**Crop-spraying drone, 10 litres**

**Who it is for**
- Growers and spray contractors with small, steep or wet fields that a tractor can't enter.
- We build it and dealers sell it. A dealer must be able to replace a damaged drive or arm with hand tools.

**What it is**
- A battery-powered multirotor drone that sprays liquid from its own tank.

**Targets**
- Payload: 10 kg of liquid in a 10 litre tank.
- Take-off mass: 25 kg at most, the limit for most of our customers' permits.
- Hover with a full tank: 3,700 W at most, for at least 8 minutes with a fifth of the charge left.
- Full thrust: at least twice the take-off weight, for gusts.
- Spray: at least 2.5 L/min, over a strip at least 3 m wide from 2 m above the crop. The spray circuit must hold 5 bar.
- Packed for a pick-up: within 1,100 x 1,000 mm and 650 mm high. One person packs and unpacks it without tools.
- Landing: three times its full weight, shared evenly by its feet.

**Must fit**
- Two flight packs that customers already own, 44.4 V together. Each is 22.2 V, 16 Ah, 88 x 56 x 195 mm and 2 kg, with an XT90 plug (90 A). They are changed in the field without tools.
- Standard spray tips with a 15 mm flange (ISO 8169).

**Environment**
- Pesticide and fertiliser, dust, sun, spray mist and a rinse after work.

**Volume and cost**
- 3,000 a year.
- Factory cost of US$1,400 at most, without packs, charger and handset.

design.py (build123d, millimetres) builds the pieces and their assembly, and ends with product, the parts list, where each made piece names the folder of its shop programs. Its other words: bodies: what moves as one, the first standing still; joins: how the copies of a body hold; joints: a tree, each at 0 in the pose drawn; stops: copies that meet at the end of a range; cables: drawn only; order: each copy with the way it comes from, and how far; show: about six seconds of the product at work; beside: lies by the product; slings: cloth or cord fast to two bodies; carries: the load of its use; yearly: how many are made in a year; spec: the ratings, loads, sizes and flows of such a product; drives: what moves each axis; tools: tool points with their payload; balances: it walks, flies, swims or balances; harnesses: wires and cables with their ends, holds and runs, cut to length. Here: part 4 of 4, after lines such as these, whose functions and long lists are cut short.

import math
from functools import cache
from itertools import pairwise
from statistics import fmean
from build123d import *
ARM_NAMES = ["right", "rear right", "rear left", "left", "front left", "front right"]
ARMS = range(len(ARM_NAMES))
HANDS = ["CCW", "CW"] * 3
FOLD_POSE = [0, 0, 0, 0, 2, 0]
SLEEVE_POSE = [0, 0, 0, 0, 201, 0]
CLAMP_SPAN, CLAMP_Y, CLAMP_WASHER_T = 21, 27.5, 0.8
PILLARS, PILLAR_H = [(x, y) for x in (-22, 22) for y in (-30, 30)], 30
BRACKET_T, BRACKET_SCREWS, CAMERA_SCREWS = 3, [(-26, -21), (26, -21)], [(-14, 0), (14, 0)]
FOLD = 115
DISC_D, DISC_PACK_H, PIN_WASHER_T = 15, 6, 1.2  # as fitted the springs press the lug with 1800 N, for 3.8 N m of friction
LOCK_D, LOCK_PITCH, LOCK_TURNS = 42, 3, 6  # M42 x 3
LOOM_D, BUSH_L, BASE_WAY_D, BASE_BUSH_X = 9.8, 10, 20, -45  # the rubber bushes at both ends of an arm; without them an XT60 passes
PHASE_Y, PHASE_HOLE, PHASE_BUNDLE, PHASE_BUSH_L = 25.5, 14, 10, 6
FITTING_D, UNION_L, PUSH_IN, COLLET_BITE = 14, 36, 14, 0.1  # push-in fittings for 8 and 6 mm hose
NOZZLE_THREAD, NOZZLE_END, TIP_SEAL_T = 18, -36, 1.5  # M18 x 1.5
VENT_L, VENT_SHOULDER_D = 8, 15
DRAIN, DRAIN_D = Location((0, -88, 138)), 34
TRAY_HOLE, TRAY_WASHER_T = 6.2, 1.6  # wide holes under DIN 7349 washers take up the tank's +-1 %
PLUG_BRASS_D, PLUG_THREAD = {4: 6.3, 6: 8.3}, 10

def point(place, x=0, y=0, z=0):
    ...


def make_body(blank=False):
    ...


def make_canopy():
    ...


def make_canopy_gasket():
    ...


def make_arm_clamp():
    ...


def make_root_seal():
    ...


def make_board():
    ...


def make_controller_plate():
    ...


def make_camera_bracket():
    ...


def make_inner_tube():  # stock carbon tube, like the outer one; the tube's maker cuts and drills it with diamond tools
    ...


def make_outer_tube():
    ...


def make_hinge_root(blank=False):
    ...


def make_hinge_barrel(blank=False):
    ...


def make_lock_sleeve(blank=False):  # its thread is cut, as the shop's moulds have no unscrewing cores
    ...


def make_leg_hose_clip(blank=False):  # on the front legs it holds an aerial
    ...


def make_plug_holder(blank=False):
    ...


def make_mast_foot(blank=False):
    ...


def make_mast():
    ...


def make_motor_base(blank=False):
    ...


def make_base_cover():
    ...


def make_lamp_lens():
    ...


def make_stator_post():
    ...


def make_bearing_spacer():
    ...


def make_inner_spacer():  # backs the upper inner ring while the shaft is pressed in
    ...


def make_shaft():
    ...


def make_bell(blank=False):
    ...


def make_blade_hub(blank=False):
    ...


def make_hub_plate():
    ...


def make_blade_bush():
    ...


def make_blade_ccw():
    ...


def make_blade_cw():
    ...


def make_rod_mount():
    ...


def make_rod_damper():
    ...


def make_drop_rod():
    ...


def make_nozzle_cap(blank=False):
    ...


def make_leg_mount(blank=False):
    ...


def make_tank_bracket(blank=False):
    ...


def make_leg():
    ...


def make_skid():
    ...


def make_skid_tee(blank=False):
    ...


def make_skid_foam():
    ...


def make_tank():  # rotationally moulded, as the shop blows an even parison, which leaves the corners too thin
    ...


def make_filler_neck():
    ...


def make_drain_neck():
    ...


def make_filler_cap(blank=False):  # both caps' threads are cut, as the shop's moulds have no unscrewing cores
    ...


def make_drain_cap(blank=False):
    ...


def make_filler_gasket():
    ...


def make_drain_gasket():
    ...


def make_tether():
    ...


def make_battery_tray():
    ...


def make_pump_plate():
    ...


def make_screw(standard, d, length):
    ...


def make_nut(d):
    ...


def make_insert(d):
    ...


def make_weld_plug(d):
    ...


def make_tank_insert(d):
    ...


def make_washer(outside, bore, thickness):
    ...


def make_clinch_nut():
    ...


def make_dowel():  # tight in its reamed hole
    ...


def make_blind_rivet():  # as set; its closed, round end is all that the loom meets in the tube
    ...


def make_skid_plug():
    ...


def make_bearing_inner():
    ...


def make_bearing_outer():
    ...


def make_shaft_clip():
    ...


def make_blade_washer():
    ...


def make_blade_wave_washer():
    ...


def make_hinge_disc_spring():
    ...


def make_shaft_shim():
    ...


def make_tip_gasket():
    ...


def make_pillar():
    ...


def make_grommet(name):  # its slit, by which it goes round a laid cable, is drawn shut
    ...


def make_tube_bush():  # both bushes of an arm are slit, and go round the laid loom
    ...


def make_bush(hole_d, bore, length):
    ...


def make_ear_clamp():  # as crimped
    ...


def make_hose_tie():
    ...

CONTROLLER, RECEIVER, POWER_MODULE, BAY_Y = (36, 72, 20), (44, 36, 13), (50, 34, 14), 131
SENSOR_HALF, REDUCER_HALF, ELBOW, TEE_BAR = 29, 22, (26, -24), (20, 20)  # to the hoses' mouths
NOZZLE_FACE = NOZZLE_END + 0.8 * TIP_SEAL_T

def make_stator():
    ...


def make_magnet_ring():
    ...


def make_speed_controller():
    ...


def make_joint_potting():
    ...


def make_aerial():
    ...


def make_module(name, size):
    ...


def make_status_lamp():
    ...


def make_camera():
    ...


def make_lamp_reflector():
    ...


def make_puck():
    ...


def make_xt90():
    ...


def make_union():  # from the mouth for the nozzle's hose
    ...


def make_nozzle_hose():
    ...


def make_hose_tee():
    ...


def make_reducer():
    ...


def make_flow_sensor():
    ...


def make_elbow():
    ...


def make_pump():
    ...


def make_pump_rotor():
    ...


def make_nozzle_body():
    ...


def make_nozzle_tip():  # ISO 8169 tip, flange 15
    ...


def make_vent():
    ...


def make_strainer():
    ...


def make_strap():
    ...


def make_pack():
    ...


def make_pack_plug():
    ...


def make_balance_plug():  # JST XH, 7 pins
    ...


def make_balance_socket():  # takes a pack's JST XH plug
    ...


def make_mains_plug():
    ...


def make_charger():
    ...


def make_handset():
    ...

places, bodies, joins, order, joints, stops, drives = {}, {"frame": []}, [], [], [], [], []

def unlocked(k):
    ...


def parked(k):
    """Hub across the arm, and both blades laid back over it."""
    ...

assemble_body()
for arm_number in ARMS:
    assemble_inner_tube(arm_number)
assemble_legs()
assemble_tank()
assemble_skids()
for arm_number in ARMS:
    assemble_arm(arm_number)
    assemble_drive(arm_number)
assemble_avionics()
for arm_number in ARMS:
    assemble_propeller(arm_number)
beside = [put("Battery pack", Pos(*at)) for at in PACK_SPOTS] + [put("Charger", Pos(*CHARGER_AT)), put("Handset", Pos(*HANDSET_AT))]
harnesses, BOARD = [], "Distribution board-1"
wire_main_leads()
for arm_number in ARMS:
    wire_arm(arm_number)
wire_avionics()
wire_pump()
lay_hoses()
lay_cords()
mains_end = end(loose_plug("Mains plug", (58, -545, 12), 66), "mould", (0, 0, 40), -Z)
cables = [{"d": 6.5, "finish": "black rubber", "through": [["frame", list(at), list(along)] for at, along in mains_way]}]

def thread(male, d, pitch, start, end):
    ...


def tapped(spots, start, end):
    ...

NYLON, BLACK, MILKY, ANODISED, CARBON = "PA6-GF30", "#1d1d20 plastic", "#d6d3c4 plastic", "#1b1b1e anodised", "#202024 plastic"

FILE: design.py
MADE = {
    "Body": (NYLON, BLACK), "Canopy": ("ASA", "#a82434 plastic"), "Canopy gasket": ("silicone", "black rubber"),
    "Arm clamp": (NYLON, BLACK), "Root seal": ("rubber EPDM", "black rubber"), "Distribution board": ("FR4", "black plastic"),
    "Controller plate": ("phenolic laminate", BLACK), "Camera bracket": (NYLON, BLACK),
    "Hinge root": (NYLON, BLACK), "Hinge barrel": (NYLON, BLACK), "Lock sleeve": (NYLON, BLACK),
    "Leg hose clip": ("PA6", BLACK), "Plug holder": ("PA6", BLACK), "Mast foot": ("PA6", BLACK),
    "Mast": ("aluminium 6061-T6", ANODISED), "Motor base": ("aluminium A380", "#202024 paint"),
    "Base cover": ("aluminium 5052-H32", ANODISED), "Lamp lens": ("PC", "#303036 plastic"),
    "Stator post": ("aluminium 6061-T6", "aluminium"), "Bearing spacer": ("aluminium 6061-T6", "aluminium"),
    "Inner spacer": ("aluminium 6061-T6", "aluminium"),
    "Shaft": ("stainless steel 420", "stainless steel"), "Bell": ("aluminium A380", "#202024 paint"),
    "Blade hub": ("aluminium A380", "#202024 paint"), "Hub plate": ("aluminium 5052-H32", ANODISED),
    "Blade bush": ("stainless steel 303", "stainless steel"), "Blade CCW": (NYLON, "#36383d plastic"), "Blade CW": (NYLON, "#36383d plastic"),
    "Rod mount": (NYLON, BLACK), "Rod damper": ("rubber EPDM", "black rubber"),
    "Drop rod": ("aluminium 6061-T6", ANODISED), "Nozzle cap": ("acetal (POM)", "#1f7a4d plastic"),
    "Leg mount": (NYLON, BLACK), "Tank bracket": (NYLON, BLACK), "Leg": ("aluminium 6061-T6", ANODISED),
    "Skid": ("aluminium 6061-T6", ANODISED), "Skid tee": (NYLON, BLACK), "Skid foam": ("foam", "black rubber"),
    "Tank": ("HDPE", MILKY), "Filler neck": ("HDPE", MILKY), "Drain neck": ("HDPE", MILKY),
    "Filler cap": ("PP", "#2b2d35 plastic"), "Drain cap": ("PP", "#e6e4da plastic"),
    "Filler gasket": ("foam", "black rubber"), "Drain gasket": ("foam", "black rubber"),  # closed-cell EPDM sponge
    "Tether": ("TPE", "black rubber"),
    "Battery tray": ("aluminium 5052-H32", ANODISED), "Pump plate": ("aluminium 5052-H32", ANODISED),
}
STANDARD = {
    "Screw M3x8": "ISO7380 M3x8", "Screw M3x16": "ISO4762 M3x16", "Screw M3x30": "ISO7380 M3x30", "Camera screw": "ISO10642 M3x8",
    "Screw M4x8": "ISO7380 M4x8", "Screw M4x10": "ISO7380 M4x10", "Screw M4x14": "ISO4762 M4x14", "Screw M4x20": "ISO4762 M4x20",
    "Blade bolt": "ISO7380 M5x22", "Bolt M4x35": "ISO7380 M4x35", "Bolt M4x65": "ISO4762 M4x65", "Hinge pin": "ISO7380 M5x40",
    "Screw M6x12": "ISO4762 M6x12", "Nut M3": "ISO10511 M3", "Screw M3x12": "ISO7380 M3x12", "Washer M4": "ISO7089 M4",
    "Nut M4": "ISO10511 M4", "Nut M5": "ISO7040 M5", "Insert M3": "INSERT M3x6", "Insert M4": "INSERT M4x8", "Clinch nut": "CLINCH M3",
    "Bearing inner ring": "BEARING 698", "Bearing outer ring": "BEARING 698", "Shaft clip": "DIN6799 7", "Hub dowel": "ISO2338 3x8",
}
MOTOR = "frameless outrunner motor 6215, 180 rpm/V, 44.4 V, 60 A peak"
PUMP_UNIT = "diaphragm pump 5 L/min with 5 bar bypass relief valve, brushless motor 44.4 V 60 W and controller"
CAMERA = "video camera with two LED lamps, 12 V 6 W"
WELD_INSERT = "blind polyethylene spin-weld insert with a moulded-in brass thread "
UNITS = {  # name as sold, material, finish, grams
    "Inner tube": ("roll-wrapped 3K carbon fibre tube 40 x 37, 220 long", "carbon fibre", CARBON, 62),
    "Outer tube": ("roll-wrapped 3K carbon fibre tube 30 x 27, 330 long", "carbon fibre", CARBON, 69),
    "Stator": (MOTOR, "copper", "copper", 190), "Magnet ring": (MOTOR, "steel", "#202024 paint", 92),
    "Speed controller": ("round potted field-oriented speed controller 80 A, 12 to 14 cells, with current limit and navigation lamps", "epoxy",
                         "black plastic", 75),
    "Joint potting": ("non-slump epoxy potting compound, 1 ml", "epoxy", "black plastic", 1.4),
    "Aerial": ("2.4 GHz sleeve dipole aerial with knuckle and U.FL lead", "ABS", "black plastic", 9),
    "Flight controller": ("agricultural flight controller 5 V 3 W, with gyroscopes and barometer", "aluminium", "dark grey paint", 87),
    "Receiver": ("2.4 GHz control, telemetry and video receiver 12 V 2 W", "ABS", "black plastic", 30),
    "Power module": ("power module 60 V in, 5 V 3 A and 12 V 2 A out", "aluminium", "dark grey paint", 41),
    "Status lamp": ("RGB status lamp 5 V 0.5 W", "PC", "white plastic", 13),
    "Satellite puck": ("satellite receiver and compass 5 V 0.5 W", "ASA", "white plastic", 45),
    "Camera": (CAMERA, "ABS", "#23232a plastic", 66), "Lamp reflector": (CAMERA, "PC", "chrome", 1),
    "Battery socket": ("XT90H connector 90 A 500 V, with a sheath over its solder cups", "PA6", "#e8b020 plastic", 9),
    "Pillar": ("hexagon pillar M3 x 30, male and female", "brass", "brass", 6),
    "Main grommet": ("slit rubber grommet for a 24 hole and two cables of 7 to 8", "rubber EPDM", "black rubber", 3),
    "Loom grommet": ("slit rubber grommet for a 13 hole and a cable of 5 to 6", "rubber EPDM", "black rubber", 1),
    "Lead grommet": ("slit rubber grommet for a 10 hole and a cable of 3 to 4", "rubber EPDM", "black rubber", 0.7),
    "Aerial grommet": ("slit rubber grommet for a 6 hole and a cable of 1 to 2", "rubber EPDM", "black rubber", 0.3),
    "Tube bush": ("slit rubber cable plug for 40 tube and a cable of 10", "rubber EPDM", "black rubber", 7),
    "Base bush": ("slit rubber cable bush for a 20 hole and a cable of 10", "rubber EPDM", "black rubber", 3),
    "Phase bush": ("rubber sealing bush for a 14 hole and three wires of 4.6", "rubber EPDM", "black rubber", 0.7),
    "Blind rivet": ("closed-end blind rivet 4 x 10 to ISO 16585", "stainless steel 304", "stainless steel", 1.3),
    "Weld plug M4": (WELD_INSERT + "M4", "HDPE", MILKY, 0.5), "Tank insert M4": (WELD_INSERT + "M4", "brass", "brass", 1.7),
    "Weld plug M6": (WELD_INSERT + "M6", "HDPE", MILKY, 0.65), "Tank insert M6": (WELD_INSERT + "M6", "brass", "brass", 2.5),
    "Tray washer": ("heavy washer M4 to DIN 7349", "stainless steel 304", "blackened steel", 1.2),
    "Pin washer": ("large washer M5 to ISO 7093", "stainless steel 304", "blackened steel", 1.5),
    "Blade washer": ("nylon washer 16 x 8.4 x 0.8", "PA6", "black plastic", 0.13),
    "Skid plug": ("rubber end plug for 20 x 1.5 tube", "rubber EPDM", "black rubber", 1.7),
    "Blade wave washer": ("wave spring washer 16 x 8.4 x 0.3, free height 1.5, 60 N at 0.7", "stainless spring steel 301", "stainless steel", 0.35),
    "Hinge disc spring": ("pack of 2 x 3 disc springs 15 x 5.2 x 0.7 on a washer, free height 6.5, 1800 N at 6", "stainless spring steel 301",
                          "stainless steel", 6.5),
    "Shaft shim": ("shim ring 8 x 14 to DIN 988, 0.2 to 1 thick as needed", "stainless steel 304", "stainless steel", 0.4),
    "Tip gasket": ("flat nozzle gasket 15 x 7 x 1.5", "rubber EPDM", "black rubber", 0.3),
    "Hose tie": ("double-loop cable tie 3.6 x 200", "PA6", "white plastic", 1),
    "Pump": (PUMP_UNIT, "PP", "black plastic", 310), "Pump rotor": (PUMP_UNIT, "stainless steel", "stainless steel", 80),
    "Flow sensor": ("turbine flow sensor 5 V, 0.3 to 10 L/min, for 12 mm hose", "acetal (POM)", "white plastic", 45),

    "Outlet elbow": ("push-in elbow 12 mm, M14 x 1.5 with thread sealant", "acetal (POM)", "black plastic", 22),
    "Reducing tee": ("push-in reducing tee 12-8-8 with foot", "acetal (POM)", "black plastic", 20),
    "Hose tee": ("push-in tee 8 mm", "acetal (POM)", "black plastic", 12),
    "Hose union": ("push-in reducing union 8-6", "acetal (POM)", "black plastic", 7),
    "Nozzle hose": ("PU hose 6x4 clear, 200 long", "TPU", "#dcdcd6 plastic", 4),
    "Ear clamp": ("stepless ear clamp 24.1, band 7 x 0.6", "stainless steel 304", "blackened steel", 3),
    "Nozzle body": ("nozzle body with strainer, diaphragm drip valve, 6 mm push-in port and clamp for 16 mm tube", "PA6", "black plastic", 32),
    "Nozzle tip": ("flat-fan spray tip, 110 degrees, 0.8 L/min at 3 bar", "acetal (POM)", "#1f7a4d plastic", 2),  # four give 3.2 L/min
    "Vent": ("tank vent valve M12 x 1.5", "PP", "#2b2d35 plastic", 3), "Strainer": ("filler basket strainer 84 mm", "PP", "white plastic", 18),
    "Battery strap": ("hook-and-loop strap 20 x 500", "fabric", "#8a8072 plastic", 10),
    "Battery pack": ("lithium polymer pack 22.2 V 16000 mAh, with XT90 and balance leads", "PVC", "#3a3a3e plastic", 2000),
    "Charger": ("two-channel balance charger 1080 W", "ABS", "#3c3e48 plastic", 4900),
    "Pack plug": ("XT90-S anti-spark connector 90 A 500 V, female", "PA6", "#e8b020 plastic", 8), "Balance plug": ("JST XH housing, 7 pins", "PA6", "white plastic", 1),
    "Balance socket": ("JST XH socket, 7 pins, in a grey shell", "PA6", "#55586a plastic", 4), "Mains plug": ("moulded mains plug", "PVC", "black plastic", 35),
    "Handset": ("2.4 GHz handset with screen", "ABS", "#2e3038 plastic", 530),
}
THREADS = {
    "Nozzle body": [thread(True, NOZZLE_THREAD, 1.5, (0, 0, -25), (0, 0, NOZZLE_FACE))],
    "Vent": [thread(True, 12, 1.5, (0, 0, 0), (0, 0, -VENT_L))], "Outlet elbow": [thread(True, 14, 1.5, (0, 0, -10), (0, 0, -2))],
    "Pillar": [thread(True, 3, 0.5, (0, 0, 0), (0, 0, -8)), *tapped([(0, 0)], PILLAR_H, PILLAR_H - 8)],
    "Camera": tapped(CAMERA_SCREWS, 0, 7),
    **{f"Tank insert M{d}": [thread(False, d, pitch, (0, 0, 0), (0, 0, -PLUG_THREAD))] for d, pitch in ((4, 0.7), (6, 1))},
}
pieces = {name: {"folder": name.lower().replace(" ", "_"), "material": material, "finish": finish} for name, (material, finish) in MADE.items()}
pieces |= {name: {"bought": size} for name, size in STANDARD.items()}
pieces |= {name: dict(zip(("bought", "material", "finish", "grams"), unit)) for name, unit in UNITS.items()}
for piece_name, listed in THREADS.items():
    pieces[piece_name]["threads"] = listed
pieces["Blind rivet"]["set"] = True
for piece_name, size in STANDARD.items():
    if size.startswith(("ISO", "DIN")):
        pieces[piece_name] |= {"material": "stainless steel 304", "finish": "stainless steel"}


def running(turns):
    """Rotors, each in its own sense, and the pump."""
    return {"pump": 360 * turns, **{f"{ARM_NAMES[k]} rotor": 360 * turns * (1 if HANDS[k] == "CCW" else -1) for k in ARMS}}


stowed = {joint: value + running(5).get(joint, 0) for k in ARMS for joint, value in (parked(k) | unlocked(k)).items()}
off_thread = LOCK_TURNS * LOCK_PITCH - SLEEVE_POSE[4]
show = [
    {"move": {"front left fold": -FOLD_POSE[4]}, "seconds": 0.3},
    {"move": {"front left lock.slide": off_thread}, "seconds": 0.4},
    {"move": {"front left lock.slide": -SLEEVE_POSE[4], "front left lock.turn": -360 * LOCK_TURNS}, "seconds": 0.7},
    {"move": running(5), "seconds": 3, "steady": True},
    {"move": {**stowed, "front left lock.slide": off_thread, "front left lock.turn": 0}, "seconds": 1},
    {"move": {"front left lock.slide": 0}, "seconds": 0.3},
    {"move": {f"{ARM_NAMES[k]} fold": FOLD - FOLD_POSE[k] for k in ARMS}, "seconds": 1.5},
]

product = {
    "name": "Agricultural spraying hexacopter, 10 litres",
    "yearly": 3000,
    "pieces": pieces, "bodies": bodies, "joins": joins, "joints": joints, "stops": stops, "drives": drives, "order": order,
    "harnesses": harnesses, "cables": cables, "show": show, "beside": beside, "balances": True,
    "slings": [["Tether-1", "frame", "filler cap"]],  # an elastic strap that swivels on the vent
    "tools": [{"on": "Tank-1", "at": [0, -20, 245], "payload_kg": 10}],
    "carries": [{"on": ["Tank-1"], "newtons": 100}, {"on": ["Battery tray-1"], "newtons": 40}],
    "spec": {
        "grams": 12850,
        "volts": 44.4, "watts": 3700,
        "loads": [{"on": "Motor base-1", "newtons": 118, "way": [0, 0, 1]}, {"in": "Nozzle hose-1", "bar": 5}],
        "flows": [{"of": "water", "bar": 0, "in": point(DRAIN, z=20), "out": point(DRAIN, 2 - ELBOW[0], 0, ELBOW[1]), "bore": 5},
                  {"of": "water", "bar": 5, "in": point(places["Hose union"][0], z=UNION_L - 2), "out": point(places["Nozzle tip"][0], z=-6), "bore": 4}],
    },
}

if __name__ == "__main__":
    assembly = Compound(children=[
        *[place * make_body() for place in places["Body"]],  # Body
        *[place * make_insert(4) for place in places["Insert M4"]],  # Insert M4
        *[place * make_insert(3) for place in places["Insert M3"]],  # Insert M3
        *[place * make_board() for place in places["Distribution board"]],  # Distribution board
        *[place * make_pillar() for place in places["Pillar"]],  # Pillar
        *[place * make_leg_mount() for place in places["Leg mount"]],  # Leg mount
        *[place * make_screw("ISO4762", 4, 14) for place in places["Screw M4x14"]],  # Screw M4x14
        *[place * make_leg() for place in places["Leg"]],  # Leg
        *[place * make_screw("ISO7380", 4, 35) for place in places["Bolt M4x35"]],  # Bolt M4x35
        *[place * make_nut(4) for place in places["Nut M4"]],  # Nut M4
        *[place * make_plug_holder() for place in places["Plug holder"]],  # Plug holder
        *[place * make_xt90() for place in places["Battery socket"]],  # Battery socket
        *[place * make_screw("ISO4762", 3, 16) for place in places["Screw M3x16"]],  # Screw M3x16
        *[place * make_nut(3) for place in places["Nut M3"]],  # Nut M3
        *[place * make_leg_hose_clip() for place in places["Leg hose clip"]],  # Leg hose clip
        *[place * make_hose_tee() for place in places["Hose tee"]],  # Hose tee
        *[place * make_tank() for place in places["Tank"]],  # Tank
        *[place * make_filler_neck() for place in places["Filler neck"]],  # Filler neck
        *[place * make_drain_neck() for place in places["Drain neck"]],  # Drain neck
        *[place * make_weld_plug(4) for place in places["Weld plug M4"]],  # Weld plug M4
        *[place * make_weld_plug(6) for place in places["Weld plug M6"]],  # Weld plug M6
        *[place * make_tank_insert(4) for place in places["Tank insert M4"]],  # Tank insert M4
        *[place * make_tank_insert(6) for place in places["Tank insert M6"]],  # Tank insert M6
        *[place * make_battery_tray() for place in places["Battery tray"]],  # Battery tray
        *[place * make_strap() for place in places["Battery strap"]],  # Battery strap
        *[place * make_screw("ISO7380", 4, 8) for place in places["Screw M4x8"]],  # Screw M4x8
        *[place * make_screw("ISO7380", 4, 10) for place in places["Screw M4x10"]],  # Screw M4x10
        *[place * make_washer(12, 4.3, TRAY_WASHER_T) for place in places["Tray washer"]],  # Tray washer
        *[place * make_drain_gasket() for place in places["Drain gasket"]],  # Drain gasket
        *[place * make_drain_cap() for place in places["Drain cap"]],  # Drain cap
        *[place * make_elbow() for place in places["Outlet elbow"]],  # Outlet elbow
        *[place * make_pump_plate() for place in places["Pump plate"]],  # Pump plate
        *[place * make_clinch_nut() for place in places["Clinch nut"]],  # Clinch nut
        *[place * make_flow_sensor() for place in places["Flow sensor"]],  # Flow sensor
        *[place * make_reducer() for place in places["Reducing tee"]],  # Reducing tee
        *[place * make_screw("ISO7380", 3, 8) for place in places["Screw M3x8"]],  # Screw M3x8
        *[place * make_pump() for place in places["Pump"]],  # Pump
        *[place * make_pump_rotor() for place in places["Pump rotor"]],  # Pump rotor
        *[place * make_strainer() for place in places["Strainer"]],  # Strainer
        *[place * make_filler_gasket() for place in places["Filler gasket"]],  # Filler gasket
        *[place * make_filler_cap() for place in places["Filler cap"]],  # Filler cap
        *[place * make_tether() for place in places["Tether"]],  # Tether
        *[place * make_vent() for place in places["Vent"]],  # Vent
        *[place * make_tank_bracket() for place in places["Tank bracket"]],  # Tank bracket
        *[place * make_screw("ISO4762", 6, 12) for place in places["Screw M6x12"]],  # Screw M6x12
        *[place * make_screw("ISO4762", 4, 20) for place in places["Screw M4x20"]],  # Screw M4x20
        *[place * make_skid_tee() for place in places["Skid tee"]],  # Skid tee
        *[place * make_skid() for place in places["Skid"]],  # Skid
        *[place * make_skid_foam() for place in places["Skid foam"]],  # Skid foam
        *[place * make_skid_plug() for place in places["Skid plug"]],  # Skid plug
        *[place * make_aerial() for place in places["Aerial"]],  # Aerial
        *[place * make_inner_tube() for place in places["Inner tube"]],  # Inner tube
        *[place * make_tube_bush() for place in places["Tube bush"]],  # Tube bush
        *[place * make_arm_clamp() for place in places["Arm clamp"]],  # Arm clamp
        *[place * make_screw("ISO4762", 4, 65) for place in places["Bolt M4x65"]],  # Bolt M4x65
        *[place * make_washer(9, 4.3, CLAMP_WASHER_T) for place in places["Washer M4"]],  # Washer M4
        *[place * make_root_seal() for place in places["Root seal"]],  # Root seal
        *[place * make_mast_foot() for place in places["Mast foot"]],  # Mast foot
        *[place * make_mast() for place in places["Mast"]],  # Mast
        *[place * make_puck() for place in places["Satellite puck"]],  # Satellite puck
        *[place * make_hose_tie() for place in places["Hose tie"]],  # Hose tie
        *[place * make_hinge_root() for place in places["Hinge root"]],  # Hinge root
        *[place * make_blind_rivet() for place in places["Blind rivet"]],  # Blind rivet
        *[place * make_hinge_barrel() for place in places["Hinge barrel"]],  # Hinge barrel
        *[place * make_screw("ISO7380", 5, 40) for place in places["Hinge pin"]],  # Hinge pin
        *[place * make_washer(DISC_D, 5.3, PIN_WASHER_T) for place in places["Pin washer"]],  # Pin washer
        *[place * make_hinge_disc_spring() for place in places["Hinge disc spring"]],  # Hinge disc spring
        *[place * make_nut(5) for place in places["Nut M5"]],  # Nut M5
        *[place * make_outer_tube() for place in places["Outer tube"]],  # Outer tube
        *[place * make_lock_sleeve() for place in places["Lock sleeve"]],  # Lock sleeve
        *[place * make_union() for place in places["Hose union"]],  # Hose union
        *[place * make_motor_base() for place in places["Motor base"]],  # Motor base
        *[place * make_bush(BASE_WAY_D, LOOM_D, BUSH_L) for place in places["Base bush"]],  # Base bush
        *[place * make_bush(PHASE_HOLE, PHASE_BUNDLE, PHASE_BUSH_L) for place in places["Phase bush"]],  # Phase bush
        *[place * make_stator_post() for place in places["Stator post"]],  # Stator post
        *[place * make_bearing_outer() for place in places["Bearing outer ring"]],  # Bearing outer ring
        *[place * make_bearing_inner() for place in places["Bearing inner ring"]],  # Bearing inner ring
        *[place * make_bearing_spacer() for place in places["Bearing spacer"]],  # Bearing spacer
        *[place * make_inner_spacer() for place in places["Inner spacer"]],  # Inner spacer
        *[place * make_stator() for place in places["Stator"]],  # Stator
        *[place * make_magnet_ring() for place in places["Magnet ring"]],  # Magnet ring
        *[place * make_bell() for place in places["Bell"]],  # Bell
        *[place * make_shaft() for place in places["Shaft"]],  # Shaft
        *[place * make_dowel() for place in places["Hub dowel"]],  # Hub dowel
        *[place * make_shaft_shim() for place in places["Shaft shim"]],  # Shaft shim
        *[place * make_shaft_clip() for place in places["Shaft clip"]],  # Shaft clip
        *[place * make_lamp_lens() for place in places["Lamp lens"]],  # Lamp lens
        *[place * make_base_cover() for place in places["Base cover"]],  # Base cover
        *[place * make_speed_controller() for place in places["Speed controller"]],  # Speed controller
        *[place * make_joint_potting() for place in places["Joint potting"]],  # Joint potting
        *[place * make_rod_mount() for place in places["Rod mount"]],  # Rod mount
        *[place * make_rod_damper() for place in places["Rod damper"]],  # Rod damper
        *[place * make_ear_clamp() for place in places["Ear clamp"]],  # Ear clamp
        *[place * make_nozzle_hose() for place in places["Nozzle hose"]],  # Nozzle hose
        *[place * make_drop_rod() for place in places["Drop rod"]],  # Drop rod
        *[place * make_nozzle_body() for place in places["Nozzle body"]],  # Nozzle body
        *[place * make_tip_gasket() for place in places["Tip gasket"]],  # Tip gasket
        *[place * make_nozzle_tip() for place in places["Nozzle tip"]],  # Nozzle tip
        *[place * make_nozzle_cap() for place in places["Nozzle cap"]],  # Nozzle cap
        *[place * make_controller_plate() for place in places["Controller plate"]],  # Controller plate
        *[place * make_module("Flight controller", CONTROLLER) for place in places["Flight controller"]],  # Flight controller
        *[place * make_module("Receiver", RECEIVER) for place in places["Receiver"]],  # Receiver
        *[place * make_module("Power module", POWER_MODULE) for place in places["Power module"]],  # Power module
        *[place * make_status_lamp() for place in places["Status lamp"]],  # Status lamp
        *[place * make_camera_bracket() for place in places["Camera bracket"]],  # Camera bracket
        *[place * make_camera() for place in places["Camera"]],  # Camera
        *[place * make_lamp_reflector() for place in places["Lamp reflector"]],  # Lamp reflector
        *[place * make_screw("ISO10642", 3, 8) for place in places["Camera screw"]],  # Camera screw
        *[place * make_screw("ISO7380", 3, 12) for place in places["Screw M3x12"]],  # Screw M3x12
        *[place * make_grommet("Main grommet") for place in places["Main grommet"]],  # Main grommet
        *[place * make_grommet("Loom grommet") for place in places["Loom grommet"]],  # Loom grommet
        *[place * make_grommet("Lead grommet") for place in places["Lead grommet"]],  # Lead grommet
        *[place * make_grommet("Aerial grommet") for place in places["Aerial grommet"]],  # Aerial grommet
        *[place * make_canopy_gasket() for place in places["Canopy gasket"]],  # Canopy gasket
        *[place * make_canopy() for place in places["Canopy"]],  # Canopy
        *[place * make_blade_hub() for place in places["Blade hub"]],  # Blade hub
        *[place * make_blade_bush() for place in places["Blade bush"]],  # Blade bush
        *[place * make_blade_wave_washer() for place in places["Blade wave washer"]],  # Blade wave washer
        *[place * make_blade_washer() for place in places["Blade washer"]],  # Blade washer
        *[place * make_blade_ccw() for place in places["Blade CCW"]],  # Blade CCW
        *[place * make_hub_plate() for place in places["Hub plate"]],  # Hub plate
        *[place * make_screw("ISO7380", 5, 22) for place in places["Blade bolt"]],  # Blade bolt
        *[place * make_screw("ISO7380", 3, 30) for place in places["Screw M3x30"]],  # Screw M3x30
        *[place * make_blade_cw() for place in places["Blade CW"]],  # Blade CW
        *[place * make_pack() for place in places["Battery pack"]],  # Battery pack
        *[place * make_charger() for place in places["Charger"]],  # Charger
        *[place * make_handset() for place in places["Handset"]],  # Handset
        *[place * make_balance_socket() for place in places["Balance socket"]],  # Balance socket
        *[place * make_pack_plug() for place in places["Pack plug"]],  # Pack plug
        *[place * make_balance_plug() for place in places["Balance plug"]],  # Balance plug
        *[place * make_mains_plug() for place in places["Mains plug"]],  # Mains plug
    ])
